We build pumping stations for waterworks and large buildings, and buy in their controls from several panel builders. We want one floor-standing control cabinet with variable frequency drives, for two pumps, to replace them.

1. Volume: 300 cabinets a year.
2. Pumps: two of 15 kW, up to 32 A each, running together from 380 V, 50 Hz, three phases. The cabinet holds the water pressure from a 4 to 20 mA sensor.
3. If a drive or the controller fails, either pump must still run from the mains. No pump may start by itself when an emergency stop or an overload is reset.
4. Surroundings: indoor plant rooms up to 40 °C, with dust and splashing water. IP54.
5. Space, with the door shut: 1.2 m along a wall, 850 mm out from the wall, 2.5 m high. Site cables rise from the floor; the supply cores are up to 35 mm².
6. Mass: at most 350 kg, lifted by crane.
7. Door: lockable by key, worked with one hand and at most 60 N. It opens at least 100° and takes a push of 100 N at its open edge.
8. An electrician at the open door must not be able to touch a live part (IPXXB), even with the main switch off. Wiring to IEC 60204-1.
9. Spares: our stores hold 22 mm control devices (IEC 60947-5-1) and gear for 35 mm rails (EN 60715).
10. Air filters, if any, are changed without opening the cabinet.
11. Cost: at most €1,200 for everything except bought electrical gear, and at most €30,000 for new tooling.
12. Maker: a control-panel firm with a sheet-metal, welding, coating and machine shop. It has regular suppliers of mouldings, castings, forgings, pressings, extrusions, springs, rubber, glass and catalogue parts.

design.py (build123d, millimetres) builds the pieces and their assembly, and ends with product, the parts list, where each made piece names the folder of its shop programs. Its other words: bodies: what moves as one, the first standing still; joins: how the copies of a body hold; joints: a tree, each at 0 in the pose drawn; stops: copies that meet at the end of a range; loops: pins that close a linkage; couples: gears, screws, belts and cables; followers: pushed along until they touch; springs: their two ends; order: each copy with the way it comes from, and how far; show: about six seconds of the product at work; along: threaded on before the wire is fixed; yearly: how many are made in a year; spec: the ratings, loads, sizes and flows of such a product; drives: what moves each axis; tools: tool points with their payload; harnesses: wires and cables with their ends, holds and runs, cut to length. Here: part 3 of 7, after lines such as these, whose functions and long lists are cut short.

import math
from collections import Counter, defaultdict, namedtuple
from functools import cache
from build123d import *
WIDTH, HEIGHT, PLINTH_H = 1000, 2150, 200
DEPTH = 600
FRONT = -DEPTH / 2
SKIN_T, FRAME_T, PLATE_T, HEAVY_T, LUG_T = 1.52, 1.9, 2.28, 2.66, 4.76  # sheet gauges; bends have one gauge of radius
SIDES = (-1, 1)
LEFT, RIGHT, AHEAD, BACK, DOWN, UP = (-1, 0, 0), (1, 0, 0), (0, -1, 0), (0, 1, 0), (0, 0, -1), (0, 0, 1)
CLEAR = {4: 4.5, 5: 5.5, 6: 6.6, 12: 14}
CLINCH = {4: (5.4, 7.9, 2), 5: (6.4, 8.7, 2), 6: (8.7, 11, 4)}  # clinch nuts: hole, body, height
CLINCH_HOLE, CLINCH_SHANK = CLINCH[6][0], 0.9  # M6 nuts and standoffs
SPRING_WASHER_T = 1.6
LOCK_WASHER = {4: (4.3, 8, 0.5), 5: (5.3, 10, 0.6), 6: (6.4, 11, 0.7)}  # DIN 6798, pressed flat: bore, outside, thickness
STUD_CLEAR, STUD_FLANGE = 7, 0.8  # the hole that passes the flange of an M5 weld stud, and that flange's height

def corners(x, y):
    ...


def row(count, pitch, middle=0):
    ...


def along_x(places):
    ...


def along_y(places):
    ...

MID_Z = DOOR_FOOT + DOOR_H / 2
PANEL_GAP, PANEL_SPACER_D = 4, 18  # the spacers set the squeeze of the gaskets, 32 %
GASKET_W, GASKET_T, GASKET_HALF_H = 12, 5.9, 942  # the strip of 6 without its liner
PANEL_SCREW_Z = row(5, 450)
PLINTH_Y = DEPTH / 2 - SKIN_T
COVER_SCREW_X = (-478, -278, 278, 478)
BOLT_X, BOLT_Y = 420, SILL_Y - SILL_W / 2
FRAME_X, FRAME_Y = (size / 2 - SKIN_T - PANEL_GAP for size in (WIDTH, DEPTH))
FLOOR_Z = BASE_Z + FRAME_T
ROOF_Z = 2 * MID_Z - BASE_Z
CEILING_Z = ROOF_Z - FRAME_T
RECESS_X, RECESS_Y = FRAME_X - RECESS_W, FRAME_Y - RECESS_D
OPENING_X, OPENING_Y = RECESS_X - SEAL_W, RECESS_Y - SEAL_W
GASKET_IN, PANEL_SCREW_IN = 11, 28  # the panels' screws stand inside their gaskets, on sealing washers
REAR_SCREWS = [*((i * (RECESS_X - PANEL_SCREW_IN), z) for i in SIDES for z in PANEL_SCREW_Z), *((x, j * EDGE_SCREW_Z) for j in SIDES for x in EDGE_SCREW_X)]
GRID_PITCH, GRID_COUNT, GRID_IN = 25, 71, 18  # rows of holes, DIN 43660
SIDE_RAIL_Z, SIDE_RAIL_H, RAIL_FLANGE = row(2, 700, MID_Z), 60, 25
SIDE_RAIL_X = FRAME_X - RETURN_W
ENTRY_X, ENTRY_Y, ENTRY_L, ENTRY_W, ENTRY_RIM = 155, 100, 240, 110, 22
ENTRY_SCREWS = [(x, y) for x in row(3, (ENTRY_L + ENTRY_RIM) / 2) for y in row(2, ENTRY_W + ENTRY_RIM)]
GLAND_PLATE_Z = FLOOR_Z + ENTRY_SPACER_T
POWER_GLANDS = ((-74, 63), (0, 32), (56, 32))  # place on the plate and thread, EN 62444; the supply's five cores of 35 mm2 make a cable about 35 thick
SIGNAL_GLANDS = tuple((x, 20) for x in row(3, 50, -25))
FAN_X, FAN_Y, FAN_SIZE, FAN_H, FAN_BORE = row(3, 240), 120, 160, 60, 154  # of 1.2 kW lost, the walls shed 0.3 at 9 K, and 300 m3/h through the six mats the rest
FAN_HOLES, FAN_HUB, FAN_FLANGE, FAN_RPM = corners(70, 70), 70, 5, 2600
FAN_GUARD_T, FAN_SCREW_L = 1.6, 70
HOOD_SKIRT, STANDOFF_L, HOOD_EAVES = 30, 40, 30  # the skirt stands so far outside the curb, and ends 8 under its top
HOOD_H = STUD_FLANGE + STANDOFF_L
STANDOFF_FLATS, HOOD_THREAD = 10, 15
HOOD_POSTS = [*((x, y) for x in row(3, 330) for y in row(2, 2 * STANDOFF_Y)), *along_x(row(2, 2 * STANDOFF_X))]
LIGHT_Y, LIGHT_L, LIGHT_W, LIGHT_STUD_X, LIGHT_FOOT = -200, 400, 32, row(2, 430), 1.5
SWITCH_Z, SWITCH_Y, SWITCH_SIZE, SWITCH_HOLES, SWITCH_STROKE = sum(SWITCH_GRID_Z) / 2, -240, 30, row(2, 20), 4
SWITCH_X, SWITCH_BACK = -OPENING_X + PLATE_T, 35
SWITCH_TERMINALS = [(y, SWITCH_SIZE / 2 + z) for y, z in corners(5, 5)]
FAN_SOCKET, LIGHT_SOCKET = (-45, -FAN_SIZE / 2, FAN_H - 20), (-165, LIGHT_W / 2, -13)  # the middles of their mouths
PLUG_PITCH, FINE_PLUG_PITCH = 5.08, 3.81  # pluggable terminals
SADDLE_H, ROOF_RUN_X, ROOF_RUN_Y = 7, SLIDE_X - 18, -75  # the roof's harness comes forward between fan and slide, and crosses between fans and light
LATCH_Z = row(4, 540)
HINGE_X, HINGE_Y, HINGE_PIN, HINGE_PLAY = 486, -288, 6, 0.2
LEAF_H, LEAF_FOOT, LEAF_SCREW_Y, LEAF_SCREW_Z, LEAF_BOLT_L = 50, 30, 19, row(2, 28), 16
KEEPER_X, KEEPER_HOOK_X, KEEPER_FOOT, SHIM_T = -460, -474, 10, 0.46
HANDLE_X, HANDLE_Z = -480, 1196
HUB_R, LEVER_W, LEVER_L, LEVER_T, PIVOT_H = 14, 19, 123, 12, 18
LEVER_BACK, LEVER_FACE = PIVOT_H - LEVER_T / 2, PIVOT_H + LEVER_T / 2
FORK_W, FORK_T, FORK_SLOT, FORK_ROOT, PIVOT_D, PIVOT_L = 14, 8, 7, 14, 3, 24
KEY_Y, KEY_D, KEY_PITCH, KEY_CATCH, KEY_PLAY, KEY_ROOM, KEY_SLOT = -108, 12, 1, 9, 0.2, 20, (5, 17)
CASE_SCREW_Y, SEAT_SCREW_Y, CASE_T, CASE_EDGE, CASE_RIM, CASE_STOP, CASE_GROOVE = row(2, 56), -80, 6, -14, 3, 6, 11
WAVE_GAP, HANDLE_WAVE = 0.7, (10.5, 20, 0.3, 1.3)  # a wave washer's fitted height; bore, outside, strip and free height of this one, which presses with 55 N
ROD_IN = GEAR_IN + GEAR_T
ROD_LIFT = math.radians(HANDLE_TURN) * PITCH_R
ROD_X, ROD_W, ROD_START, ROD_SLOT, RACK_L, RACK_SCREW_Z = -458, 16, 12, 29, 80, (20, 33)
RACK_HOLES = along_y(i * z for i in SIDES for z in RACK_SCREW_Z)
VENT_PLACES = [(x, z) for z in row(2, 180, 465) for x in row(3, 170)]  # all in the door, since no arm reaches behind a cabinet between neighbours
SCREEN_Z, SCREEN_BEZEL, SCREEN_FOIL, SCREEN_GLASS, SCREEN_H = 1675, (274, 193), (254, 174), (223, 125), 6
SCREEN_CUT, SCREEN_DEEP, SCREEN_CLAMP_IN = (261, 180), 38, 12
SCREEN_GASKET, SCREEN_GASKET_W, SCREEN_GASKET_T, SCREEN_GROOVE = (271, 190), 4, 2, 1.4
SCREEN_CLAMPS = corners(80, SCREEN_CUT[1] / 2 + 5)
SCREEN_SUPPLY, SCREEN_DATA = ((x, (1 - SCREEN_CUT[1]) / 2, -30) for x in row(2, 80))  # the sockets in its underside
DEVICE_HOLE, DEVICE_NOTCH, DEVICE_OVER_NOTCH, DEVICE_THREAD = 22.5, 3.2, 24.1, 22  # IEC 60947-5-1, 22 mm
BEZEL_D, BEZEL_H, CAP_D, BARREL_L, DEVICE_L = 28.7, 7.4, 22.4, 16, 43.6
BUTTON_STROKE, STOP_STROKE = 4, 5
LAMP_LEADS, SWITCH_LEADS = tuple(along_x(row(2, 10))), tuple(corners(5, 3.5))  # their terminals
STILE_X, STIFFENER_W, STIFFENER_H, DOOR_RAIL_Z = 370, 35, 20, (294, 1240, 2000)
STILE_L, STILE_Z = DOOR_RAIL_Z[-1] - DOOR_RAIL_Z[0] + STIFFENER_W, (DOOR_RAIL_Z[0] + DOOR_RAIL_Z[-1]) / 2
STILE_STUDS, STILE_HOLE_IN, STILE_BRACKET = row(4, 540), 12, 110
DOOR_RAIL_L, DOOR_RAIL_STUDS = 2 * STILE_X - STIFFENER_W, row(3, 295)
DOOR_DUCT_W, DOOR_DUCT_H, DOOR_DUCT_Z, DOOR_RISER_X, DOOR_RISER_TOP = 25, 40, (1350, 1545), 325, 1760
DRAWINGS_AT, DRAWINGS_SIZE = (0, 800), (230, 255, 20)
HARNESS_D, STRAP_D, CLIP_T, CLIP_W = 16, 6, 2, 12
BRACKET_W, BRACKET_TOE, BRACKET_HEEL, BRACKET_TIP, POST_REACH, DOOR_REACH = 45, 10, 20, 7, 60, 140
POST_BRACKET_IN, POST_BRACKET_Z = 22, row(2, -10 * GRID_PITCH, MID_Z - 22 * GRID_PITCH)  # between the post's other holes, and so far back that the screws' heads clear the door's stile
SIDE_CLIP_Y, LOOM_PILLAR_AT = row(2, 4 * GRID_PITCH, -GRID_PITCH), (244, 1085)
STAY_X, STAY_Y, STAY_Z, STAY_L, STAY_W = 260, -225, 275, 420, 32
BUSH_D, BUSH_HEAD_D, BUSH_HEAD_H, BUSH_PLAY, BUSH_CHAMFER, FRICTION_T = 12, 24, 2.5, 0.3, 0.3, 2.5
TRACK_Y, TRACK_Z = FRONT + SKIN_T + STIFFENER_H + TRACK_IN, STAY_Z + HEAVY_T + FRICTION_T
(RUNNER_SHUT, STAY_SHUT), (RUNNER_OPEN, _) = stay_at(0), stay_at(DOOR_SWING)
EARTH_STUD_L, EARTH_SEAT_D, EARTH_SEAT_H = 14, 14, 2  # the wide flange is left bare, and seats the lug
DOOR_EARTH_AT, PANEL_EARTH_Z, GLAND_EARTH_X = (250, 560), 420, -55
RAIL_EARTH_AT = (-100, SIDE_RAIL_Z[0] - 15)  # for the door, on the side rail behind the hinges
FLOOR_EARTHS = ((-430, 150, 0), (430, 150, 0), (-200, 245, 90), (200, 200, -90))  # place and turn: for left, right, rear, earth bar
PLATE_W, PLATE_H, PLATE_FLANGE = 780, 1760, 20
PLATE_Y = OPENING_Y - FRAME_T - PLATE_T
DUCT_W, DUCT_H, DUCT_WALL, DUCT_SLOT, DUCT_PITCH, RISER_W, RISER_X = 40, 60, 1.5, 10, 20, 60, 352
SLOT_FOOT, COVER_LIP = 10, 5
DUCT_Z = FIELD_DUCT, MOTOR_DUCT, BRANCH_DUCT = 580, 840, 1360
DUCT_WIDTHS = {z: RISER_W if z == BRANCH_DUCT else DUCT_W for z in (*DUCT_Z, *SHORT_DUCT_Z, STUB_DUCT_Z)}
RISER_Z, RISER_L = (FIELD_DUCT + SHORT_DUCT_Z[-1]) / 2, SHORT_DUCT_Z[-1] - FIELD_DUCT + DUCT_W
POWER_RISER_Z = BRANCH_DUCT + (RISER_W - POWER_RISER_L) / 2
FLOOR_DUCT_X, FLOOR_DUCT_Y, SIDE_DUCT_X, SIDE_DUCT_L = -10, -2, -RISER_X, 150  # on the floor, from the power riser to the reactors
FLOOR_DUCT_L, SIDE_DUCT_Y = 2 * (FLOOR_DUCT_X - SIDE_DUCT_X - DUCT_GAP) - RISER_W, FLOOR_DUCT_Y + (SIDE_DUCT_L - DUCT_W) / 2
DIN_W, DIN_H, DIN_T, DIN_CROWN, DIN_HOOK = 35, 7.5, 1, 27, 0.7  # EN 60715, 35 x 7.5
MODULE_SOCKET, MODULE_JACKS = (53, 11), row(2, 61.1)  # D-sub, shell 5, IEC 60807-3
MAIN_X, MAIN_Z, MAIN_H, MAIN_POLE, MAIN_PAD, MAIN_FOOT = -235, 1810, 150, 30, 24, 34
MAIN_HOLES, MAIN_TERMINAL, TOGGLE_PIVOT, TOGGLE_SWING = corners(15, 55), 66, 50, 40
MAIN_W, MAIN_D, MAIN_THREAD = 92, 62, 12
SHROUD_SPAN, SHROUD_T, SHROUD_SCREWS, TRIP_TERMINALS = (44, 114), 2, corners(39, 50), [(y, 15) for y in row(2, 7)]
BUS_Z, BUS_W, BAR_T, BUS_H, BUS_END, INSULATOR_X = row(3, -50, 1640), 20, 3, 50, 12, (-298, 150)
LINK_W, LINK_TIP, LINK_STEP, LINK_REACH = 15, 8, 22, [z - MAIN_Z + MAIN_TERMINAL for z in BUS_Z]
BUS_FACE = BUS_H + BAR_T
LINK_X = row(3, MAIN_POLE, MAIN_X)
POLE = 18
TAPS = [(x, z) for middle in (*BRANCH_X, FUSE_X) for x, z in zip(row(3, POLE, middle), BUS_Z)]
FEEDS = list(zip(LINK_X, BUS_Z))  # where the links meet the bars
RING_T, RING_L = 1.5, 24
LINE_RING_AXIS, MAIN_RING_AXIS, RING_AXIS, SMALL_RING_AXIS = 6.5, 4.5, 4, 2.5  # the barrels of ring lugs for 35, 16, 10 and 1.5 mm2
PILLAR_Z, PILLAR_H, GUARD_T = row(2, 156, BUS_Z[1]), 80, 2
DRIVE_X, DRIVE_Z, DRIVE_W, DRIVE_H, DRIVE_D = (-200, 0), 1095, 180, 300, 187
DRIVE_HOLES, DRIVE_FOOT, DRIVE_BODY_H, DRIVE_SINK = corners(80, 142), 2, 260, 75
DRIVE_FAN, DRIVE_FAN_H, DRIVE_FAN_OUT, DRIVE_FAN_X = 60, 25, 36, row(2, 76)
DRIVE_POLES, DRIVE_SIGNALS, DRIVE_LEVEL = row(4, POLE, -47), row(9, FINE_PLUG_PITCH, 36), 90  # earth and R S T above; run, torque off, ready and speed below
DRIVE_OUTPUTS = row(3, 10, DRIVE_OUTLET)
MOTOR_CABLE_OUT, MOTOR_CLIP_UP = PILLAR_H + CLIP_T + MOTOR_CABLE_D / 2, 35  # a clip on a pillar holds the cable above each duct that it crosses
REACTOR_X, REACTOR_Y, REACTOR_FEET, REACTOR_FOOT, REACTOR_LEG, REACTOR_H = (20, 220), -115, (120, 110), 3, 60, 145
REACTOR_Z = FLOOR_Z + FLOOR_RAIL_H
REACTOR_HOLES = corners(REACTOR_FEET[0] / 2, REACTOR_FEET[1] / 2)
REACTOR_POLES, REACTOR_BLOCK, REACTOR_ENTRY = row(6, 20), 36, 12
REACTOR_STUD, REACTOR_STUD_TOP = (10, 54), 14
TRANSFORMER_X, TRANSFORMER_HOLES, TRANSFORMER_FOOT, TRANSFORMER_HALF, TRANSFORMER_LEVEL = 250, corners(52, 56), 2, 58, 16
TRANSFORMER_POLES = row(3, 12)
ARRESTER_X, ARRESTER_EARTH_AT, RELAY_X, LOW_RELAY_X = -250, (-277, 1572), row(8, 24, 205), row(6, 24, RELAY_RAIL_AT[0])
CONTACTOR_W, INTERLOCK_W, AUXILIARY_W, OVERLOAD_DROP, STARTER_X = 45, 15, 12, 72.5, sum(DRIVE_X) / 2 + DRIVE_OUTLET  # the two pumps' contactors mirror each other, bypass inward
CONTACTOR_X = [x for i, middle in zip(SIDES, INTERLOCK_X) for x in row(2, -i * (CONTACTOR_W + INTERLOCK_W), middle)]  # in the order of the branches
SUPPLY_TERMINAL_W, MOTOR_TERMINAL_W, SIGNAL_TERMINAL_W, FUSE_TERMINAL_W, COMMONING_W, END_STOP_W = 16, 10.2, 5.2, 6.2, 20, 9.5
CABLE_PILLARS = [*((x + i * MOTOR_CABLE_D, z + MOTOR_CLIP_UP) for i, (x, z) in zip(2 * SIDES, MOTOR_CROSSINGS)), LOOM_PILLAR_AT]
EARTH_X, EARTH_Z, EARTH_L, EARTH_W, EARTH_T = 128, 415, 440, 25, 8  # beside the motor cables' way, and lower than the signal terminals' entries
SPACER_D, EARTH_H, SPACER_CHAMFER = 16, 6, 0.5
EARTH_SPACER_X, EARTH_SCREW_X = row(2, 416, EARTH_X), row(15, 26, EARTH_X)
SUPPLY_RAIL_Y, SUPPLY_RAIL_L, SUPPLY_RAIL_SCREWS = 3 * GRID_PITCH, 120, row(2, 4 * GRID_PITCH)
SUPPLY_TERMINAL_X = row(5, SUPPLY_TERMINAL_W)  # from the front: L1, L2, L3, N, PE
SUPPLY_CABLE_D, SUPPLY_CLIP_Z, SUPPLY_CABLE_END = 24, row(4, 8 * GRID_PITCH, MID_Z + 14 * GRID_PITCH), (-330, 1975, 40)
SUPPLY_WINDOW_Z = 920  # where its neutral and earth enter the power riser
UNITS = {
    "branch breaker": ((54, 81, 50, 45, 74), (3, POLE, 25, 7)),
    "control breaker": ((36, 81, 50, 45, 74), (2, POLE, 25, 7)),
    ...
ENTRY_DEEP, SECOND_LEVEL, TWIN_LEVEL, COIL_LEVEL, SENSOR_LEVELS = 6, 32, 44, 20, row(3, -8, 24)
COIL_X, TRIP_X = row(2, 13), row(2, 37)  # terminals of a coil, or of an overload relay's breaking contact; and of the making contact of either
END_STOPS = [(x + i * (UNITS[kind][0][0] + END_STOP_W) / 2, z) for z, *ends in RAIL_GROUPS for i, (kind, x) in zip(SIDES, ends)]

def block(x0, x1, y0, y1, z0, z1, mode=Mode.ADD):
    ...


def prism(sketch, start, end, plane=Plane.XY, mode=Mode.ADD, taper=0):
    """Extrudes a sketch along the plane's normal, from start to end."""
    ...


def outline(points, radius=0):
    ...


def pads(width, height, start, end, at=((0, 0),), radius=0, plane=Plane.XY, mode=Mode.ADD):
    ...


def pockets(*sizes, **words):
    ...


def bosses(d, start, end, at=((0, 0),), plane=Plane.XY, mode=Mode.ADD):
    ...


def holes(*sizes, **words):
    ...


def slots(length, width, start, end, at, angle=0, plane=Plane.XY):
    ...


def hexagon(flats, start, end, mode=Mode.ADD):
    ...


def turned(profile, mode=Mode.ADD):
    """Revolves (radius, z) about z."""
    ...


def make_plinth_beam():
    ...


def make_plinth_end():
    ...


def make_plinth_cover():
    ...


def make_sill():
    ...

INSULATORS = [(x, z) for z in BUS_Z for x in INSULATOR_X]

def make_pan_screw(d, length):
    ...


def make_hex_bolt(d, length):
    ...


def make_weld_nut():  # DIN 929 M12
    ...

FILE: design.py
@cache
def make_nut(d, across, high, flange=0):
    with BuildPart() as p:
        hexagon(across, 0, high)
        if flange:
            bosses(flange, 0, 1.1)
        holes(d, 0, high)
    return p.part


@cache
def make_ring(bore, outside, high):
    """Washers and standoffs."""
    with BuildPart() as p:
        bosses(outside, 0, high)
        holes(bore, 0, high)
    return p.part


def make_lock_washer(d):
    return make_ring(*LOCK_WASHER[d])


def make_wave_washer(sizes):
    return make_ring(*sizes[:2], WAVE_GAP)


@cache
def make_clinch_nut(d=6):
    hole, body, high = CLINCH[d]
    with BuildPart() as p:
        bosses(body, 0, high)
        bosses(hole, -CLINCH_SHANK, 0)
        holes(d, -CLINCH_SHANK, high)
    return p.part


@cache
def make_clinch_stud():  # its head is flush with the far face of the sheet
    with BuildPart() as p:
        bosses(6, 0, 15)
        chamfer(p.edges().group_by(Axis.Z)[-1], 0.6)
    return p.part


@cache
def make_hood_standoff():  # set on its stud with thread locker
    with BuildPart() as p:
        hexagon(STANDOFF_FLATS, 0, STANDOFF_L)
        holes(6, 0, HOOD_THREAD)
        holes(6, STANDOFF_L - HOOD_THREAD, STANDOFF_L)
    return p.part


@cache
def make_weld_stud(d, length):  # ISO 13918 PT
    with BuildPart() as p:
        bosses(d + 1.5, 0, STUD_FLANGE)
        bosses(d, 0, length)
    return p.part


@cache
def make_earth_stud():
    with BuildPart() as p:
        bosses(EARTH_SEAT_D, 0, EARTH_SEAT_H)
        bosses(6, 0, EARTH_STUD_L)
    return p.part


@cache
def make_hinge_clip():
    with BuildPart() as p:
        bosses(11, 0, 0.7)
        holes(5, 0, 0.7)
        block(0, 6, -2.05, 2.05, 0, 0.7, Mode.SUBTRACT)
    return p.part


def make_pivot_pin():
    with BuildPart() as p:
        bosses(PIVOT_D, 0, PIVOT_L)
        chamfer(p.edges().filter_by(GeomType.CIRCLE), 0.3)
        holes(PIVOT_D / 2, 0, PIVOT_L)
    return p.part


@cache
def make_lifting_eye():  # DIN 580 M12
    with BuildPart() as p:
        turned([(0, -20.5), (5, -20.5), (6, -19.5), (6, 0), (15, 0), (15, 5), (10, 10), (0, 10)])
        with Locations(Location((0, 0, 27.5), (90, 0, 0))):
            Torus(21, 6)
    return p.part


@cache
def make_gasket(half_width, width=GASKET_W):
    with BuildPart() as p:
        pads(2 * half_width + width, 2 * GASKET_HALF_H + width, -SKIN_T - GASKET_T, -SKIN_T, radius=width + 4)
        pockets(2 * half_width - width, 2 * GASKET_HALF_H - width, -SKIN_T - GASKET_T, -SKIN_T, radius=4)
    return p.part


@cache
def make_gland(d):
    with BuildPart() as p:
        bosses(d, -12, 14)
        hexagon(d + 6, 0, 6)
        hexagon(d + 6, 12, 22)
        turned([(0, 22), (d / 2 + 2.5, 22), (d / 2 + 1.5, 27), (d / 2 - 2, 30), (0, 30)])
        holes(d * 0.65, -12, 24)
        holes(d * 0.65, 25, 30)  # a membrane shuts it until the site's cable goes in
    return p.part


@cache
def make_ring_lug(axis=RING_AXIS):  # its barrel points to -y
    with BuildPart() as p:
        bosses(12, 0, RING_T)
        block(0.5 - axis, axis - 0.5, -14, 0, 0, RING_T)
        bosses(2 * axis - 0.2, 12, RING_L, [(0, axis)], Plane.XZ)
        holes(6.4, 0, RING_T)
    return p.part


@cache
def make_insulator():
    with BuildPart() as p:
        turned([(0, 0), (12, 0), (15, 18), (15, BUS_H - 18), (12, BUS_H), (0, BUS_H)])
        holes(6, 0, 12)
        holes(6, BUS_H - 12, BUS_H)
    return p.part


@cache
def make_pillar(d):
    with BuildPart() as p:
        hexagon(STANDOFF_FLATS, 0, PILLAR_H)
        bosses(d, -8, 0)
        holes(d, PILLAR_H - 12, PILLAR_H)
    return p.part


def clip_eye(d):
    """The middle of a P-clip's loop, from its screw."""
    return max(d, CLIP_W), 0, d / 2 + CLIP_T


@cache
def make_cable_clip(d):  # the cable runs along y
    x, _, z = clip_eye(d)
    with BuildPart() as p:
        bosses(d + 2 * CLIP_T - 0.2, *row(2, CLIP_W), [(x, z)], Plane.XZ)
        block(-7, x, *row(2, CLIP_W), 0, CLIP_T)
        holes(d, *row(2, CLIP_W), [(x, z)], Plane.XZ)
        holes(STUD_CLEAR, 0, CLIP_T)
    return p.part


@cache
def make_wire_saddle():  # the wires run along x on its bridge, and a tie passes under that
    with BuildPart() as p:
        pads(25, 25, 0, 2.5, radius=2)
        pads(12, 12, 0, SADDLE_H, radius=2)
        pockets(5.5, 12, 2.5, 4.5)
    return p.part


def make_drawing_pocket():  # holds the circuit diagram, A4
    width, height, deep = DRAWINGS_SIZE
    with BuildPart() as p:
        pads(width, height, 0, deep)
        block(2 - width / 2, width / 2 - 2, 2 - height / 2, height / 2, 2, deep - 2, Mode.SUBTRACT)
        pockets(width / 2, height / 2, deep - 2, deep, [(0, height / 2)], radius=30)
    return p.part


@cache
def make_din_rail(length, slot=5.2):
    with BuildPart() as p:
        pads(length, DIN_CROWN, 0, DIN_H)
        pads(length, DIN_W, DIN_H - DIN_T, DIN_H)
        pockets(length, DIN_CROWN - 2 * DIN_T, DIN_T, DIN_H)
        slots(15, slot, 0, DIN_T, along_x(row(2 * int((length - 20) / 50) + 1, 25)))
    return p.part


def duct_slots(length):
    return row(int(length / DUCT_PITCH), DUCT_PITCH)


def broken_fingers(length, openings):
    """Place and side of a duct's fingers that are broken out for its openings (place, width, side), where other ducts branch off or heavy wires pass."""
    return [(u, side) for x, wide, side in openings for u in row(len(duct_slots(length)) + 1, DUCT_PITCH) if abs(u - x) < (wide + DUCT_PITCH - DUCT_SLOT) / 2]


@cache
def make_duct(length, width, height, screws=(), openings=()):
    """Slotted duct along x."""
    with BuildPart() as p:
        pads(length, width, 0, height)
        pockets(length, width - 2 * DUCT_WALL, DUCT_WALL, height)
        pockets(length, 1, height - COVER_LIP, height - 3, along_y(row(2, width)))
        pockets(DUCT_SLOT, width, SLOT_FOOT, height, along_x(duct_slots(length)))
        for x, side in broken_fingers(length, openings):
            pockets(DUCT_PITCH - DUCT_SLOT / 2, 2 * DUCT_WALL, SLOT_FOOT, height, [(x, side * width / 2)])
        if screws:
            holes(CLEAR[4], 0, DUCT_WALL, along_x(screws))
    return p.part


@cache
def make_duct_cover(length, width):
    with BuildPart() as p:
        y = width / 2
        half = [(y + 1.2, DUCT_WALL), (y + 1.2, -4.8), (y, -4.8), (y - 0.5, -3.4), (y - 0.5, -3), (y, -3), (y, 0)]
        prism(outline(half + [(-u, z) for u, z in half[::-1]]), -length / 2, length / 2, Plane.YZ)
    return p.part


def plug_socket(pitch, poles, mouth, side):
    """The socket of a pluggable terminal, which opens toward that side of y."""
    x, y, z = mouth
    pockets(poles * pitch + 1, 2 * pitch, -y, round(1.6 * pitch) * side - y, [(x, z)], plane=Plane.XZ)


# ---------------------------------------------------------------- bought units on the door
def make_key_barrel():
    return make_ring(8.1, KEY_D, LEVER_T)


def make_key_plug():
    with BuildPart() as p:
        bosses(8, LEVER_BACK, LEVER_FACE)
        bosses(3.8, KEY_CATCH - KEY_PLAY, LEVER_BACK)
        pads(7.5, 4, KEY_CATCH - KEY_PLAY - 2, KEY_CATCH - KEY_PLAY, [(1.75, 0)], radius=1)
        pockets(1.2, 5.5, LEVER_FACE - 9, LEVER_FACE)
    return p.part


def screen_seal():
    with BuildSketch() as s:
        RectangleRounded(*SCREEN_GASKET, SCREEN_GASKET_W + 1)
        RectangleRounded(*(size - 2 * SCREEN_GASKET_W for size in SCREEN_GASKET), 1, mode=Mode.SUBTRACT)
    return s.sketch


def make_screen_gasket():  # squeezed until the bezel lies on the door
    with BuildPart() as p:
        prism(screen_seal(), SCREEN_GROOVE - SCREEN_GASKET_T, SCREEN_GROOVE)
    return p.part


def make_screen_case():
    with BuildPart() as p:
        width, height = SCREEN_CUT
        pads(*SCREEN_BEZEL, 0, SCREEN_H, radius=4)
        chamfer(p.edges().group_by(Axis.Z)[-1], 1.5)
        pads(width - 1, height - 1, -SCREEN_DEEP, 0, radius=3)
        pockets(*SCREEN_FOIL, SCREEN_H - 1.5, SCREEN_H, radius=2)
        prism(screen_seal(), 0, SCREEN_GROOVE, mode=Mode.SUBTRACT)
        pockets(10, 6, -SKIN_T - SCREEN_CLAMP_IN - 8, -SKIN_T - SCREEN_CLAMP_IN, [(x, math.copysign(height / 2 - 2.5, y)) for x, y in SCREEN_CLAMPS])
        plug_socket(PLUG_PITCH, 2, SCREEN_SUPPLY, -1)
        plug_socket(FINE_PLUG_PITCH, 3, SCREEN_DATA, -1)
        pockets(3, 50, -SCREEN_DEEP, 1.5 - SCREEN_DEEP, [(x, 35) for x in row(16, 10)])
    return p.part


def make_screen_foil():
    with BuildPart() as p:
        pads(*SCREEN_FOIL, SCREEN_H - 1.5, SCREEN_H - 0.5, radius=2)
        pockets(*SCREEN_GLASS, 0, SCREEN_H, [(0, 2)])
    return p.part


def make_screen_glass():
    with BuildPart() as p:
        pads(*SCREEN_GLASS, SCREEN_H - 1.5, SCREEN_H - 0.8, [(0, 2)])
    return p.part


@cache
def make_screen_clamp():  # its hook points to -y
    with BuildPart() as p:
        block(-5, 5, -10.5, 5, 0, 8)
        holes(4, 0, 8)
    return p.part

@cache
def make_contact_body(leads=SWITCH_LEADS):
    with BuildPart() as p:
        bosses(21, -DEVICE_L, -BARREL_L)
        pockets(22, 4, -DEVICE_L, 12 - DEVICE_L, along_y(row(2, 20)))
        holes(3, -DEVICE_L, ENTRY_DEEP - DEVICE_L, leads)
    return p.part


@cache
def make_bezel():
    with BuildPart() as p:
        r = BEZEL_D / 2
        turned([(0, -BARREL_L), (DEVICE_THREAD / 2, -BARREL_L), (DEVICE_THREAD / 2, 0), (r, 0), (r, BEZEL_H - 1), (r - 1, BEZEL_H), (0, BEZEL_H)])
        holes(CAP_D + 0.2, 1, BEZEL_H)
        holes(10.1, -12, 1)
    return p.part


@cache
def make_button_cap():
    with BuildPart() as p:
        bosses(CAP_D, 1 + BUTTON_STROKE, BEZEL_H + 0.4)
        fillet(p.edges().group_by(Axis.Z)[-1], 0.8)
        bosses(10, BUTTON_STROKE - 12, 1 + BUTTON_STROKE)
    return p.part


def rotary_core():
    bosses(CAP_D, 1, BEZEL_H + 1.5)
    bosses(10, -11, 1)


@cache
def make_selector_knob():
    with BuildPart() as p:
        prism(outline([(-15, BEZEL_H + 0.6), (13, BEZEL_H + 0.6), (11, 20), (-15, 23.4)], 2.5), -3.5, 3.5, Plane.YZ)
        rotary_core()
        block(-0.7, 0.7, 2, 14, 19, 24, Mode.SUBTRACT)
    return p.part


def make_switch_key():
    with BuildPart() as p:
        rotary_core()
        pads(2, 8, BEZEL_H, 16)
        pads(21, 19, -1, 1, [(0, 23)], radius=7, plane=Plane.YZ)
        holes(4, -1, 1, [(0, 28)], Plane.YZ)
    return p.part


@cache
def make_lamp_body(leads=LAMP_LEADS):
    with BuildPart() as p:
        add(make_contact_body(leads))
        bosses(DEVICE_THREAD, -BARREL_L, 0)
        bosses(30, 0, 3)
    return p.part


@cache
def make_lamp_lens():
    with BuildPart() as p:
        bosses(29.5, 3, 13)
        fillet(p.edges().group_by(Axis.Z)[-1], 4)
    return p.part


def make_buzzer_body():
    with BuildPart() as p:
        add(make_lamp_body())
        turned([(8, 3), (15, 3), (15, 10), (13, 12), (8, 12)])
    return p.part


def make_buzzer_lens():
    with BuildPart() as p:
        bosses(16, 3, 12.5)
        holes(3, 8, 12.5)
    return p.part


def make_stop_body():
    with BuildPart() as p:
        add(make_lamp_body(SWITCH_LEADS))
        bosses(BEZEL_D, 0, 13)
        holes(18.1, -STOP_STROKE, 13)
    return p.part


def make_stop_mushroom():
    with BuildPart() as p:
        under = 13 + STOP_STROKE
        with BuildSketch(Plane.XZ):
            with BuildLine():
                Polyline((0, 29.4), (0, 0), (9, 0), (9, under), (20, under), (20, 25))
                TangentArc((0, 29.4), (20, 25), tangent=(1, 0))
            make_face()
        revolve(axis=Axis.Z)
    return p.part


# ---------------------------------------------------------------- bought units inside
def terminals(places, half, depth, bore, face, sides=SIDES):
    """Wire entries in the bottom and the top, and the screws' funnels in the front."""
    for i in sides:
        holes(bore, i * (ENTRY_DEEP - half), -i * half, [(x, depth) for x in places], Plane.XZ)
        holes(bore, face - 4, face, [(x, i * (half - bore / 2 - 4)) for x in places])


def dial(d, face, at=(0, 0)):
    """A setting knob with a screwdriver's slot, and the ticks that it is read by."""
    bosses(d, face, face + 3, [at])
    pockets(0.8, d - 3, face + 2, face + 3, [at])
    with BuildSketch() as ticks:
        with Locations(at):
            with PolarLocations(d / 2 + 2, 7, -45, 270, endpoint=True):
                Rectangle(2, 0.5)
    prism(ticks.sketch, face - 0.3, face, mode=Mode.SUBTRACT)


@cache
def make_rail_unit(kind):
    (width, height, shoulder, nose_h, nose_d), (count, pitch, depth, bore) = UNITS[kind]
    with BuildPart() as p:
        pads(width, height, 4, shoulder)
        pads(width, nose_h, shoulder, nose_d)
        # its foot snaps over the rail's flanges, EN 60715
        y, under = DIN_W / 2, DIN_H - DIN_T
        half = [(y + 0.3, 4), (y - DIN_HOOK, under - 0.5), (y - DIN_HOOK, under), (y, under), (y, DIN_H)]
        prism(outline(half + [(-u, z) for u, z in half[::-1]]), -width / 2, width / 2, Plane.YZ, Mode.SUBTRACT)
        if count:
            terminals(row(count, pitch), height / 2, depth, bore, shoulder, SIDES[1:] if kind == "harness module" else SIDES)
        if "breaker" in kind:
            pads(width - 6, 7, nose_d, nose_d + 9, [(0, 6)], radius=2)
        elif kind == "fuse holder":
            pads(POLE - 3, 30, nose_d, nose_d + 4, along_x(row(count, pitch)), radius=2)
        elif kind == "surge arrester":  # a plug-in cartridge with a window for each pole
            pads(POLE - 1, nose_h, nose_d, nose_d + 18, along_x(row(count, pitch)), radius=1)
            pockets(9, 5, nose_d + 17, nose_d + 18, [(x, 10) for x in row(count, pitch)])
        elif kind in ("thermostat", "phase monitor"):
            dial(width - 13, nose_d)
        elif kind == "contactor":
            pockets(16, 10, nose_d - 3, nose_d)
            holes(3, -height / 2, ENTRY_DEEP - height / 2, [(x, COIL_LEVEL) for x in COIL_X + TRIP_X], Plane.XZ)
        elif kind == "power supply":
            for i in SIDES:
                pockets(28, 3, i * (height / 2 - 2), i * height / 2, along_y(row(7, 7, 80)), plane=Plane.XZ)
        elif kind in ("controller", "analogue module", "safety relay"):
            pockets(2.5, 2.5, nose_d - 1, nose_d, [(x, y) for x in row(count // 2, 2 * pitch) for y in row(2, nose_h - 14)])
        elif kind in ("harness module", "distributor"):
            holes(bore, -height / 2, ENTRY_DEEP - height / 2, [(x, SECOND_LEVEL) for x in row(count, pitch)], Plane.XZ)
        elif kind == "motor terminal":  # a second clamp above: one takes the bypass's wire, one the drive's
            holes(bore, -height / 2, ENTRY_DEEP - height / 2, [(0, TWIN_LEVEL)], Plane.XZ)
        elif kind == "sensor terminal":  # two cores, and behind them the screen, which it earths to the rail
            for i in SIDES:
                holes(bore, i * (height / 2 - ENTRY_DEEP), i * height / 2, along_y(SENSOR_LEVELS), Plane.XZ)
        elif kind == "auxiliary block":  # the making contact stands before the breaking one
            holes(bore, height / 2 - ENTRY_DEEP, height / 2, [(x, SECOND_LEVEL) for x in row(count, pitch)], Plane.XZ)
        if kind == "harness module":
            pockets(*MODULE_SOCKET, height / 2 - ENTRY_DEEP, height / 2, [(0, depth)], 2, Plane.XZ)
            holes(3, height / 2 - ENTRY_DEEP, height / 2, [(x, depth) for x in MODULE_JACKS], Plane.XZ)
    return p.part


@cache
def make_warning_cover():  # its pegs plug the funnels of a supply terminal's screws
    (width, height, shoulder, _, nose_d), (*_, bore) = UNITS["supply terminal"]
    with BuildPart() as p:
        pads(width - 0.5, height, nose_d, nose_d + 1.5, radius=1)
        bosses(bore, shoulder - 4, nose_d, along_y(row(2, height - bore - 8)))
    return p.part


@cache
def make_relay():
    with BuildPart() as p:
        seat = UNITS["relay socket"][0][4]
        pads(21.5, 28, seat, seat + 35, radius=1.5)
    return p.part


@cache
def make_overload_relay():  # its three pins are clamped in the contactor's terminals
    (width, height, shoulder, _, nose_d), (count, pitch, depth, bore) = UNITS["contactor"]
    half = OVERLOAD_DROP - height / 2
    with BuildPart() as p:
        pads(width, 2 * half, 15, shoulder)
        pads(width, 32, shoulder, nose_d, [(0, 4)])
        dial(12, nose_d, (-11, 4))
        bosses(10, nose_d, nose_d + 3, [(12, 4)])  # reset
        bosses(bore, -half - ENTRY_DEEP, -half, [(x, depth) for x in row(count, pitch)], Plane.XZ)
        holes(bore, half - ENTRY_DEEP, half, [(x, depth) for x in row(count, pitch)], Plane.XZ)
        holes(3, half - ENTRY_DEEP, half, [(x, COIL_LEVEL) for x in COIL_X + TRIP_X], Plane.XZ)
        holes(bore, shoulder - 4, shoulder, [(x, 8 - half) for x in row(count, pitch)])
    return p.part


MAIN_TERMINALS = [(x, i * MAIN_TERMINAL) for i in SIDES for x in row(3, MAIN_POLE)]


def make_main_breaker():
    with BuildPart() as p:
        nose = MAIN_D + 6
        pads(MAIN_W, MAIN_H, 0, MAIN_D, radius=2)
        pads(MAIN_W, 80, MAIN_D, nose)
        pockets(LINK_W + 2, 18, MAIN_PAD, 45, MAIN_TERMINALS)
        holes(14, MAIN_PAD, MAIN_D, MAIN_TERMINALS)
        holes(6, MAIN_PAD - MAIN_THREAD, MAIN_PAD, MAIN_TERMINALS)
        holes(4, MAIN_D - MAIN_THREAD, MAIN_D, SHROUD_SCREWS)
        holes(CLEAR[4], 0, MAIN_D, MAIN_HOLES)
        holes(9, MAIN_FOOT, MAIN_D, MAIN_HOLES)
        holes(3.5, MAIN_W / 2 - ENTRY_DEEP, MAIN_W / 2, TRIP_TERMINALS, Plane.YZ)
        pockets(14.2, 30, TOGGLE_PIVOT, nose)
        holes(24.2, -7.1, 7.1, [(0, TOGGLE_PIVOT)], Plane.YZ)
    return p.part


def make_terminal_shroud():  # over the line side, which stays live with the breaker off; a cell for each lug
    foot, top = SHROUD_SPAN
    poles, cell = row(3, MAIN_POLE), top - SHROUD_T - MAIN_H / 2
    with BuildPart() as p:
        pads(MAIN_W, top - foot, MAIN_D, MAIN_D + SHROUD_T, [(0, (foot + top) / 2)])
        block(-MAIN_W / 2, MAIN_W / 2, MAIN_H / 2, top, 1, MAIN_D)
        pockets(MAIN_POLE - SHROUD_T, cell, 0, MAIN_D, [(x, (MAIN_H + cell) / 2) for x in poles])
        pockets(2 * LINE_RING_AXIS - 1, 2 * SHROUD_T, 0, MAIN_PAD + 2 * LINE_RING_AXIS, [(x, top) for x in poles])
        holes(CLEAR[4], MAIN_D, MAIN_D + SHROUD_T, SHROUD_SCREWS[2:])
    return p.part


def make_terminal_cover():  # over the screws of the load side
    with BuildPart() as p:
        block(-MAIN_W / 2, MAIN_W / 2, -MAIN_H / 2, -SHROUD_SPAN[0], MAIN_D, MAIN_D + SHROUD_T)
        holes(CLEAR[4], MAIN_D, MAIN_D + SHROUD_T, SHROUD_SCREWS[:2])
    return p.part


def make_main_toggle():  # origin on its pivot
    with BuildPart() as p:
        bosses(24, -7, 7, plane=Plane.YZ)
        pads(13, 9, 0, 38, radius=2)
    return p.part


@cache
def make_drive_heat_sink():
    with BuildPart() as p:
        pads(DRIVE_W, DRIVE_H, 0, DRIVE_FOOT, radius=4)
        pads(DRIVE_W, DRIVE_BODY_H, 0, DRIVE_SINK)
        pockets(7, DRIVE_BODY_H, 4, DRIVE_SINK - 10, along_x(row(18, 9.5)))
        pockets(DRIVE_FAN, DRIVE_FAN_H, *row(2, DRIVE_FAN, DRIVE_FAN_OUT), [(x, (DRIVE_BODY_H - DRIVE_FAN_H) / 2) for x in DRIVE_FAN_X])
        holes(CLEAR[5], 0, DRIVE_FOOT, DRIVE_HOLES)
    return p.part


@cache
def make_drive_fan():  # draws the air up between the fins
    with BuildPart() as p:
        pads(DRIVE_FAN, DRIVE_FAN, -DRIVE_FAN_H, 0, radius=4)
        holes(DRIVE_FAN - 3, -DRIVE_FAN_H, 0)
        pads(DRIVE_FAN - 2, 3, -2, 0)
        pads(3, DRIVE_FAN - 2, -2, 0)
        bosses(26, 2 - DRIVE_FAN_H, 0)
        with PolarLocations(0, 5):
            with Locations(Location((18.5, 0, -13), (-40, 0, 0))):
                Box(17, 17, 1)
    return p.part


@cache
def make_drive_housing():
    with BuildPart() as p:
        foot = DRIVE_BODY_H / 2
        pads(DRIVE_W, DRIVE_BODY_H, DRIVE_SINK, DRIVE_D - 4, radius=4)
        chamfer(p.edges().group_by(Axis.Z)[-1], 3)
        pockets(DRIVE_W, 1.5, DRIVE_D - 5.5, DRIVE_D, [(0, -45)])
        pockets(70, 105, DRIVE_D - 14, DRIVE_D, [(0, 50)], radius=4)
        pockets(4, 4, 100, 160, [(x, y) for x in row(2, DRIVE_W) for y in row(12, 10, 45)])
        holes(3, foot - ENTRY_DEEP, foot, [(x, DRIVE_LEVEL) for x in DRIVE_SIGNALS], Plane.XZ)
        holes(7, foot - ENTRY_DEEP, foot, [(x, MOTOR_CABLE_OUT) for x in DRIVE_OUTPUTS], Plane.XZ)
        holes(8, -foot, ENTRY_DEEP - foot, [(x, DRIVE_LEVEL) for x in DRIVE_POLES], Plane.XZ)
    return p.part


@cache
def make_drive_keypad():
    with BuildPart() as p:
        pads(70, 105, DRIVE_D - 14, DRIVE_D - 1, [(0, 50)], radius=4)
        pockets(54, 26, DRIVE_D - 2, DRIVE_D, [(0, 80)])
        pads(13, 10, DRIVE_D - 1, DRIVE_D, [(x, y) for x in row(3, 19) for y in row(3, 17, 32)], radius=2)
    return p.part


@cache
def make_reactor_core():
    with BuildPart() as p:
        pads(150, 50, 5, REACTOR_H)
        pockets(30, 50, 35, REACTOR_H - 30, along_x(row(2, REACTOR_LEG)))
        for i in SIDES:
            block(-75, 75, i * 25, i * 28, 0, 33)
            block(-75, 75, i * 25, i * 66, 0, REACTOR_FOOT)
            block(-75, 75, i * 25, i * 28, REACTOR_H - 28, REACTOR_H)
        holes(7, 0, REACTOR_FOOT, REACTOR_HOLES)
        bosses(6, 0, REACTOR_STUD_TOP, [REACTOR_STUD])
    return p.part


@cache
def make_reactor_coil():
    with BuildPart() as p:
        pads(56, 80, 37, REACTOR_H - 32, radius=13)
        pockets(30, 50, 0, REACTOR_H)
    return p.part


@cache
def make_reactor_terminals():
    with BuildPart() as p:
        pads(126, REACTOR_BLOCK, 0, 26)
        holes(7, -REACTOR_BLOCK / 2, ENTRY_DEEP - REACTOR_BLOCK / 2, [(x, REACTOR_ENTRY) for x in REACTOR_POLES], Plane.XZ)
        holes(7, 22, 26, along_x(REACTOR_POLES))
    return p.part


def make_transformer_core():
    with BuildPart() as p:
        pads(124, 128, 0, TRANSFORMER_FOOT, radius=3)
        pads(2, 100, 0, 25, along_x(row(2, 118)))
        pads(120, 100, 25, 95)
        pockets(20, 60, 25, 95, along_x(row(2, 60)))
        holes(CLEAR[5], 0, TRANSFORMER_FOOT, TRANSFORMER_HOLES)
    return p.part


def make_transformer_coil():  # the primary's terminals are above, the secondary's below
    with BuildPart() as p:
        pads(78, 108, -29, 29, [(0, 60)], radius=18, plane=Plane.XZ)
        pockets(40, 70, -29, 29, [(0, 60)], plane=Plane.XZ)
        pads(36, 2 * TRANSFORMER_HALF, 11, 24)
        terminals(TRANSFORMER_POLES, TRANSFORMER_HALF, TRANSFORMER_LEVEL, 3.5, 26)
    return p.part


@cache
def make_fan_frame():  # its motor stands on struts at the outlet
    with BuildPart() as p:
        pads(FAN_SIZE, FAN_SIZE, 0, FAN_FLANGE, radius=6)
        pads(FAN_SIZE, FAN_SIZE, FAN_H - FAN_FLANGE, FAN_H, radius=6)
        bosses(FAN_SIZE - 0.5, 0, FAN_H)
        bosses(9, 0, FAN_H, FAN_HOLES)
        pads(20, 12, FAN_H / 2, FAN_H, [(FAN_SOCKET[0], FAN_SOCKET[1] + 6)])
        plug_socket(PLUG_PITCH, 3, FAN_SOCKET, -1)
        holes(FAN_BORE, 0, FAN_H)
        pads(FAN_BORE + 2, 6, FAN_H - 4, FAN_H)
        pads(6, FAN_BORE + 2, FAN_H - 4, FAN_H)
        bosses(FAN_HUB, FAN_H - FAN_FLANGE, FAN_H)
        bosses(FAN_HUB - 10, 8, FAN_H)
        holes(CLEAR[4], 0, FAN_H, FAN_HOLES)
    return p.part


@cache
def make_fan_rotor():
    with BuildPart() as p:
        with PolarLocations(0, 5):
            with Locations(Location(((FAN_HUB + FAN_BORE) / 4 - 4, 0, FAN_H / 2 - 2), (-40, 0, 0))):
                Box(52, 62, 2)
        bosses(FAN_BORE - 3, 0, FAN_H, mode=Mode.INTERSECT)
        bosses(FAN_HUB, 3, FAN_H - FAN_FLANGE - 1)
        holes(FAN_HUB - 9.9, 7.9, FAN_H)
    return p.part


@cache
def make_fan_guard():
    with BuildPart() as p:
        with BuildSketch():
            for r in range(FAN_BORE // 2, 10, -9):
                Circle(r + FAN_GUARD_T / 2)
                Circle(r - FAN_GUARD_T / 2, mode=Mode.SUBTRACT)
            for angle in (45, 135):
                Rectangle(2 * math.hypot(*FAN_HOLES[0]), 2, rotation=angle)
            with Locations(*FAN_HOLES):
                Circle(4.5)
        extrude(amount=-FAN_GUARD_T)
        holes(CLEAR[4], -FAN_GUARD_T, 0, FAN_HOLES)
    return p.part


def make_light():
    with BuildPart() as p:
        pads(LIGHT_L, LIGHT_W, -30, 0)
        fillet(p.edges().group_by(Axis.Z)[0].filter_by(Axis.X), 12)
        pads(LIGHT_L + 50, 24, -LIGHT_FOOT, 0)
        holes(STUD_CLEAR, -LIGHT_FOOT, 0, along_x(LIGHT_STUD_X))
        pads(16, LIGHT_W / 2, -21, 0, [(LIGHT_SOCKET[0], LIGHT_W / 4)])
        plug_socket(PLUG_PITCH, 2, LIGHT_SOCKET, 1)
    return p.part


PLUNGER_TIP = FRONT + SKIN_T - SWITCH_Y


def make_door_switch():  # its plunger points to -x
    with BuildPart() as p:
        block(-20, SWITCH_BACK, -SWITCH_SIZE / 2, SWITCH_SIZE / 2, 0, SWITCH_SIZE)
        bosses(16, PLUNGER_TIP + 10, -20, [(0, SWITCH_SIZE / 2)], Plane.YZ)
        holes(8.1, PLUNGER_TIP, PLUNGER_TIP + 28, [(0, SWITCH_SIZE / 2)], Plane.YZ)
        holes(4.3, 0, SWITCH_SIZE, along_y(SWITCH_HOLES))
        holes(3.5, SWITCH_BACK - ENTRY_DEEP, SWITCH_BACK, SWITCH_TERMINALS, Plane.YZ)
    return p.part


def make_switch_plunger():
    with BuildPart() as p:
        bosses(8, PLUNGER_TIP, PLUNGER_TIP + 26, [(0, SWITCH_SIZE / 2)], Plane.YZ)
        fillet(p.edges().group_by(Axis.X)[0], 2)
    return p.part


# ---------------------------------------------------------------- places
OVER = Rot(0, 180, 0)


def facing(way, x, y, z, turn=0):
    """On an upright wall: z points along way, y up."""
    return Plane((x, y, z), x_dir=Vector(UP).cross(Vector(way)), z_dir=way).location * Rot(0, 0, turn)


def on_door(x, z, out=0, turn=0):
    return facing(AHEAD, x, FRONT - out, z, turn)


def in_door(x, z, out=0, turn=0):
    return facing(BACK, x, FRONT + SKIN_T + out, z, turn)


def on_plate(x, z, out=0, turn=0):
    return facing(AHEAD, x, PLATE_Y - out, z, turn)


def at_corners(z):
    """Front left, front right, rear left, rear right, for a piece drawn at the front right."""
    return [Location((x, y, z), turn) for (x, y), turn in zip(corners(FRAME_X, FRAME_Y), ((0, 180, 0), (0, 0, 0), (0, 0, 180), (180, 0, 0)))]


def on_plinth(out):
    return [facing((0, j, 0), x, j * (PLINTH_Y + out), PLINTH_H / 2) for j in SIDES for x in COVER_SCREW_X]


def on_frame(out):
    """The panels' fixings: left, right, rear."""
    return ([facing((i, 0, 0), i * (FRAME_X + out), j * (RECESS_Y - PANEL_SCREW_IN), MID_Z + z) for i in SIDES for j in SIDES for z in PANEL_SCREW_Z]
            + [facing(BACK, x, FRAME_Y + out, MID_Z + z) for x, z in REAR_SCREWS])


def on_hinge_wall(out):
    return [facing(RIGHT, RECESS_X + out, HINGE_Y + LEAF_SCREW_Y, MID_Z + z + dz) for z in LATCH_Z for dz in LEAF_SCREW_Z]


def on_keeper_wall(out):
    return [facing(AHEAD, KEEPER_X, -RECESS_Y - out, MID_Z + z + dz) for z in LATCH_Z for dz in LEAF_SCREW_Z]


def on_hinges(up=0):
    return [Pos(HINGE_X, HINGE_Y, MID_Z + z + up) for z in LATCH_Z]


def on_guides(out=0):
    return [in_door(ROD_X, MID_Z + z + ROD_LIFT / 2, out) for z in LATCH_Z]


def on_stay(up):
    """The stay's pivot, from the top of the anchor, and its runner, from the top of the stay."""
    return [Pos(STAY_X, STAY_Y, STAY_Z - FRICTION_T + up), Pos(RUNNER_SHUT, TRACK_Y, STAY_Z + HEAVY_T + up)]


def on_fans(z):
    return [Pos(fan + x, FAN_Y + y, z) for fan in FAN_X for x, y in FAN_HOLES]


def on_reactors(up):
    return [Pos(middle + x, REACTOR_Y + y, REACTOR_Z + up) for x, y in REACTOR_HOLES for middle in REACTOR_X]


def on_glands(thread, up):
    return [Pos(i * ENTRY_X + x, ENTRY_Y, GLAND_PLATE_Z + up) for i, glands in zip(SIDES, (POWER_GLANDS, SIGNAL_GLANDS)) for x, d in glands if d == thread]


def on_earth_studs(out):
    """Door, left, right and rear panel; then the frame's; then the power gland plate's."""
    panels = [in_door(*DOOR_EARTH_AT), *(facing((-i, 0, 0), i * (WIDTH / 2 - SKIN_T), 0, PANEL_EARTH_Z) for i in SIDES), facing(AHEAD, 0, DEPTH / 2 - SKIN_T, PANEL_EARTH_Z)]
    frame = [facing(LEFT, SIDE_RAIL_X, *RAIL_EARTH_AT), *(Location((x, y, FLOOR_Z), (0, 0, turn)) for x, y, turn in FLOOR_EARTHS)]
    return [at * Pos(0, 0, out) for at in (*panels, *frame, Location((GLAND_EARTH_X, ENTRY_Y, GLAND_PLATE_Z + SKIN_T), (0, 0, 180)))]


def on_brackets(out=0):
    """The loom's bracket on the door's stile; then on the hinge post the loom's, and the earth strap's."""
    return [facing(LEFT, STILE_X - STIFFENER_W / 2 - out, FRONT + SKIN_T + STILE_HOLE_IN, STILE_Z - STILE_BRACKET),
            *(facing(LEFT, OPENING_X - out, POST_BRACKET_IN - FRAME_Y, z) for z in POST_BRACKET_Z)]


def on_clips(out):
    """The loom's clips: on the door, the hinge post and the side rail; then the earth strap's."""
    door = facing(BACK, *(on_brackets(DOOR_REACH)[0].position + (0, BRACKET_HEEL + out, 0)))
    post, strap = (facing(AHEAD, *(at.position + (0, BRACKET_HEEL - FRAME_T - out, 0)), 180) for at in on_brackets(POST_REACH)[1:])
    return [door, post, *(facing(LEFT, SIDE_RAIL_X - out, y, SIDE_RAIL_Z[0], 90) for y in SIDE_CLIP_Y), strap]


def on_supply_clips(out):
    return [facing(AHEAD, GRID_IN - FRAME_X, OPENING_Y - out, z) for z in SUPPLY_CLIP_Z]


def on_supply_rail(along=0, out=0):
    return facing(RIGHT, out - SIDE_RAIL_X, SUPPLY_RAIL_Y + along, SIDE_RAIL_Z[0])


SADDLES = [on_plate(ROOF_RUN_X, MID_Z + PLATE_H / 2 - 20, 0, 90), *(Location((ROOF_RUN_X, y, CEILING_Z), (0, 180, 90)) for y in row(2, -140, 50)),
           *(Pos(x, ROOF_RUN_Y, CEILING_Z) * OVER for x in row(5, -120))]  # one at the plate's head, the others under the roof
DOOR_STUDS = [(i * STILE_X, STILE_Z + z) for i in SIDES for z in STILE_STUDS] + [(x, z) for z in DOOR_RAIL_Z[::2] for x in DOOR_RAIL_STUDS]
DOOR_RISER_L = DOOR_RISER_TOP - DOOR_DUCT_Z[0] + DOOR_DUCT_W / 2
DOOR_RISER_Z = DOOR_RISER_TOP - DOOR_RISER_L / 2
RISER_BRANCHES = tuple((z - RISER_Z, width, 1) for z, width in DUCT_WIDTHS.items())
POWER_BRANCHES = (*((z - POWER_RISER_Z, DUCT_WIDTHS[z], -1) for z in DUCT_Z[1:]), (SUPPLY_WINDOW_Z - POWER_RISER_Z, DUCT_W, 1))
BYPASS_X = list(zip(CONTACTOR_X[1::2], CONTACTOR_X[::2]))  # each pump's bypass contactor, and its motor terminals
DUCT_OPENINGS = (*(((a + b) / 2 + side * (a - b) / 4, 30, side) for a, b in BYPASS_X for side in SIDES), *((x, DUCT_SLOT, -1) for x, _ in BYPASS_X))
DOOR_BRANCHES = tuple((z - DOOR_RISER_Z, DOOR_DUCT_W, -1) for z in DOOR_DUCT_Z)
FLOOR_DUCT, SIDE_DUCT = Pos(FLOOR_DUCT_X, FLOOR_DUCT_Y, FLOOR_Z), Location((SIDE_DUCT_X, SIDE_DUCT_Y, FLOOR_Z), (0, 0, 90))
END_STOP_PLACES = [*(on_plate(*at) for at in END_STOPS), *(on_supply_rail(x) for x in row(2, len(SUPPLY_TERMINAL_X) * SUPPLY_TERMINAL_W + END_STOP_W))]
BONDED = ("drive 1", "drive 2", "gland plate", "reactor 1", "reactor 2", "frame")
SMALL_EARTHS = ("power supply", "0 V", "transformer", "secondary", "controller", "roof")
EARTH_SEATS = [on_plate(x, EARTH_Z, EARTH_H + EARTH_T) for x in EARTH_SCREW_X]  # the first two, nearest to the motors' glands, take their earths
HANDLE = on_door(HANDLE_X, HANDLE_Z)
SWITCH = facing(RIGHT, SWITCH_X, SWITCH_Y, SWITCH_Z)
FANS = [Pos(x, FAN_Y, CEILING_Z - FAN_H) for x in FAN_X]
REACTORS = [Pos(x, REACTOR_Y, REACTOR_Z) for x in REACTOR_X]
STUD_LUGS = [*on_earth_studs(EARTH_SEAT_H), *(at * Location((*REACTOR_STUD, REACTOR_FOOT), (0, 0, 180)) for at in REACTORS)]
LINE_LUGS = [on_plate(x, MAIN_Z + MAIN_TERMINAL, MAIN_PAD, 180) for x in LINK_X]
TAP_LUGS = [on_plate(*at, BUS_FACE) for at in TAPS + FEEDS]
EARTH_LUGS = {**dict(zip((*BONDED[:2], "supply", *BONDED[2:], *SMALL_EARTHS), EARTH_SEATS[2:])), "arrester": on_plate(*ARRESTER_EARTH_AT)}
ON_LUG = Pos(0, 0, RING_T)
LINK_LAPS = [on_plate(x, MAIN_Z - MAIN_TERMINAL, MAIN_PAD + BAR_T) for x in LINK_X]
BUSBAR_LAPS = [on_plate(*at, BUS_FACE) for at in INSULATORS]
EARTH_LAPS = [*(at * ON_LUG for at in EARTH_LUGS.values()), *EARTH_SEATS[:2]]
SIDE_PANELS = [facing((i, 0, 0), i * WIDTH / 2, 0, MID_Z) for i in SIDES]
REAR_PANEL = facing(BACK, 0, DEPTH / 2, MID_Z)
PANEL_FIXINGS = on_frame(PANEL_GAP + SKIN_T)
VENTS = [on_door(*at) for at in VENT_PLACES]
ENTRY_FIXINGS = [Pos(i * ENTRY_X + x, ENTRY_Y + y, FLOOR_Z) for i in SIDES for x, y in ENTRY_SCREWS]
HOOD_FIXINGS = [Location((x, FAN_Y + y, ROOF_Z), (0, 0, 0 if y else 90)) for x, y in HOOD_POSTS]

HOOD_TOPS = [Pos(x, FAN_Y + y, ROOF_Z + HOOD_H + SKIN_T) for x, y in HOOD_POSTS]
PILLAR_CLIPS = [on_plate(*at, PILLAR_H, 90 + 90 * i) for i, at in zip(3 * SIDES, CABLE_PILLARS)]
MOTOR_CLIPS, LOOM_CLIPS, STRAP_CLIP = PILLAR_CLIPS[:-1], [*on_clips(0)[:-1], PILLAR_CLIPS[-1]], on_clips(0)[-1]
CASE_FIXINGS = [in_door(HANDLE_X, HANDLE_Z + y, CASE_T) for y in CASE_SCREW_Y]
PINION_FIXING, SEAT_FIXING = in_door(HANDLE_X, HANDLE_Z, ROD_IN + 1), in_door(HANDLE_X, HANDLE_Z + SEAT_SCREW_Y)
ROD_FIXINGS = [in_door(ROD_X, MID_Z + z, ROD_IN + HEAVY_T) for _, z in RACK_HOLES]
LOCKED = {d: Pos(0, 0, thick) for d, (_, _, thick) in LOCK_WASHER.items()}  # a screw's seat on its lock washer

if __name__ == "__main__":
    tapping_screw, weld_nut, flange_nut = make_pan_screw(5.5, 13), make_weld_nut(), make_nut(5, 8, 5, 11.8)
    spring_washer, sprung = make_ring(6.4, 11.8, SPRING_WASHER_T), Pos(0, 0, SPRING_WASHER_T)
    assembly = Compound(children=[
        *[facing((0, j, 0), 0, j * PLINTH_Y, PLINTH_H / 2) * make_plinth_beam() for j in SIDES],  # Plinth beam
        *[facing((i, 0, 0), i * WIDTH / 2, 0, PLINTH_H / 2) * make_plinth_end() for i in SIDES],  # Plinth end
        *[facing((0, j, 0), 0, j * PLINTH_Y, PLINTH_H / 2) * make_plinth_cover() for j in SIDES],  # Plinth cover
        *[at * OVER * make_clinch_nut() for at in on_plinth(-HEAVY_T)],  # Cover nut
        *[at * make_pan_screw(6, 10) for at in on_plinth(SKIN_T)],  # Cover screw
        *[Pos(x, y, PLINTH_H - HEAVY_T) * OVER * make_ring(13, 24, 2.5) for x, y in corners(BOLT_X, BOLT_Y)],  # Plinth washer
        *[Pos(x, y, PLINTH_H - HEAVY_T - 2.5) * OVER * make_hex_bolt(12, 20) for x, y in corners(BOLT_X, BOLT_Y)],  # Plinth bolt

        *[Pos(0, j * BOLT_Y, PLINTH_H) * OVER * make_sill() for j in SIDES],  # Sill
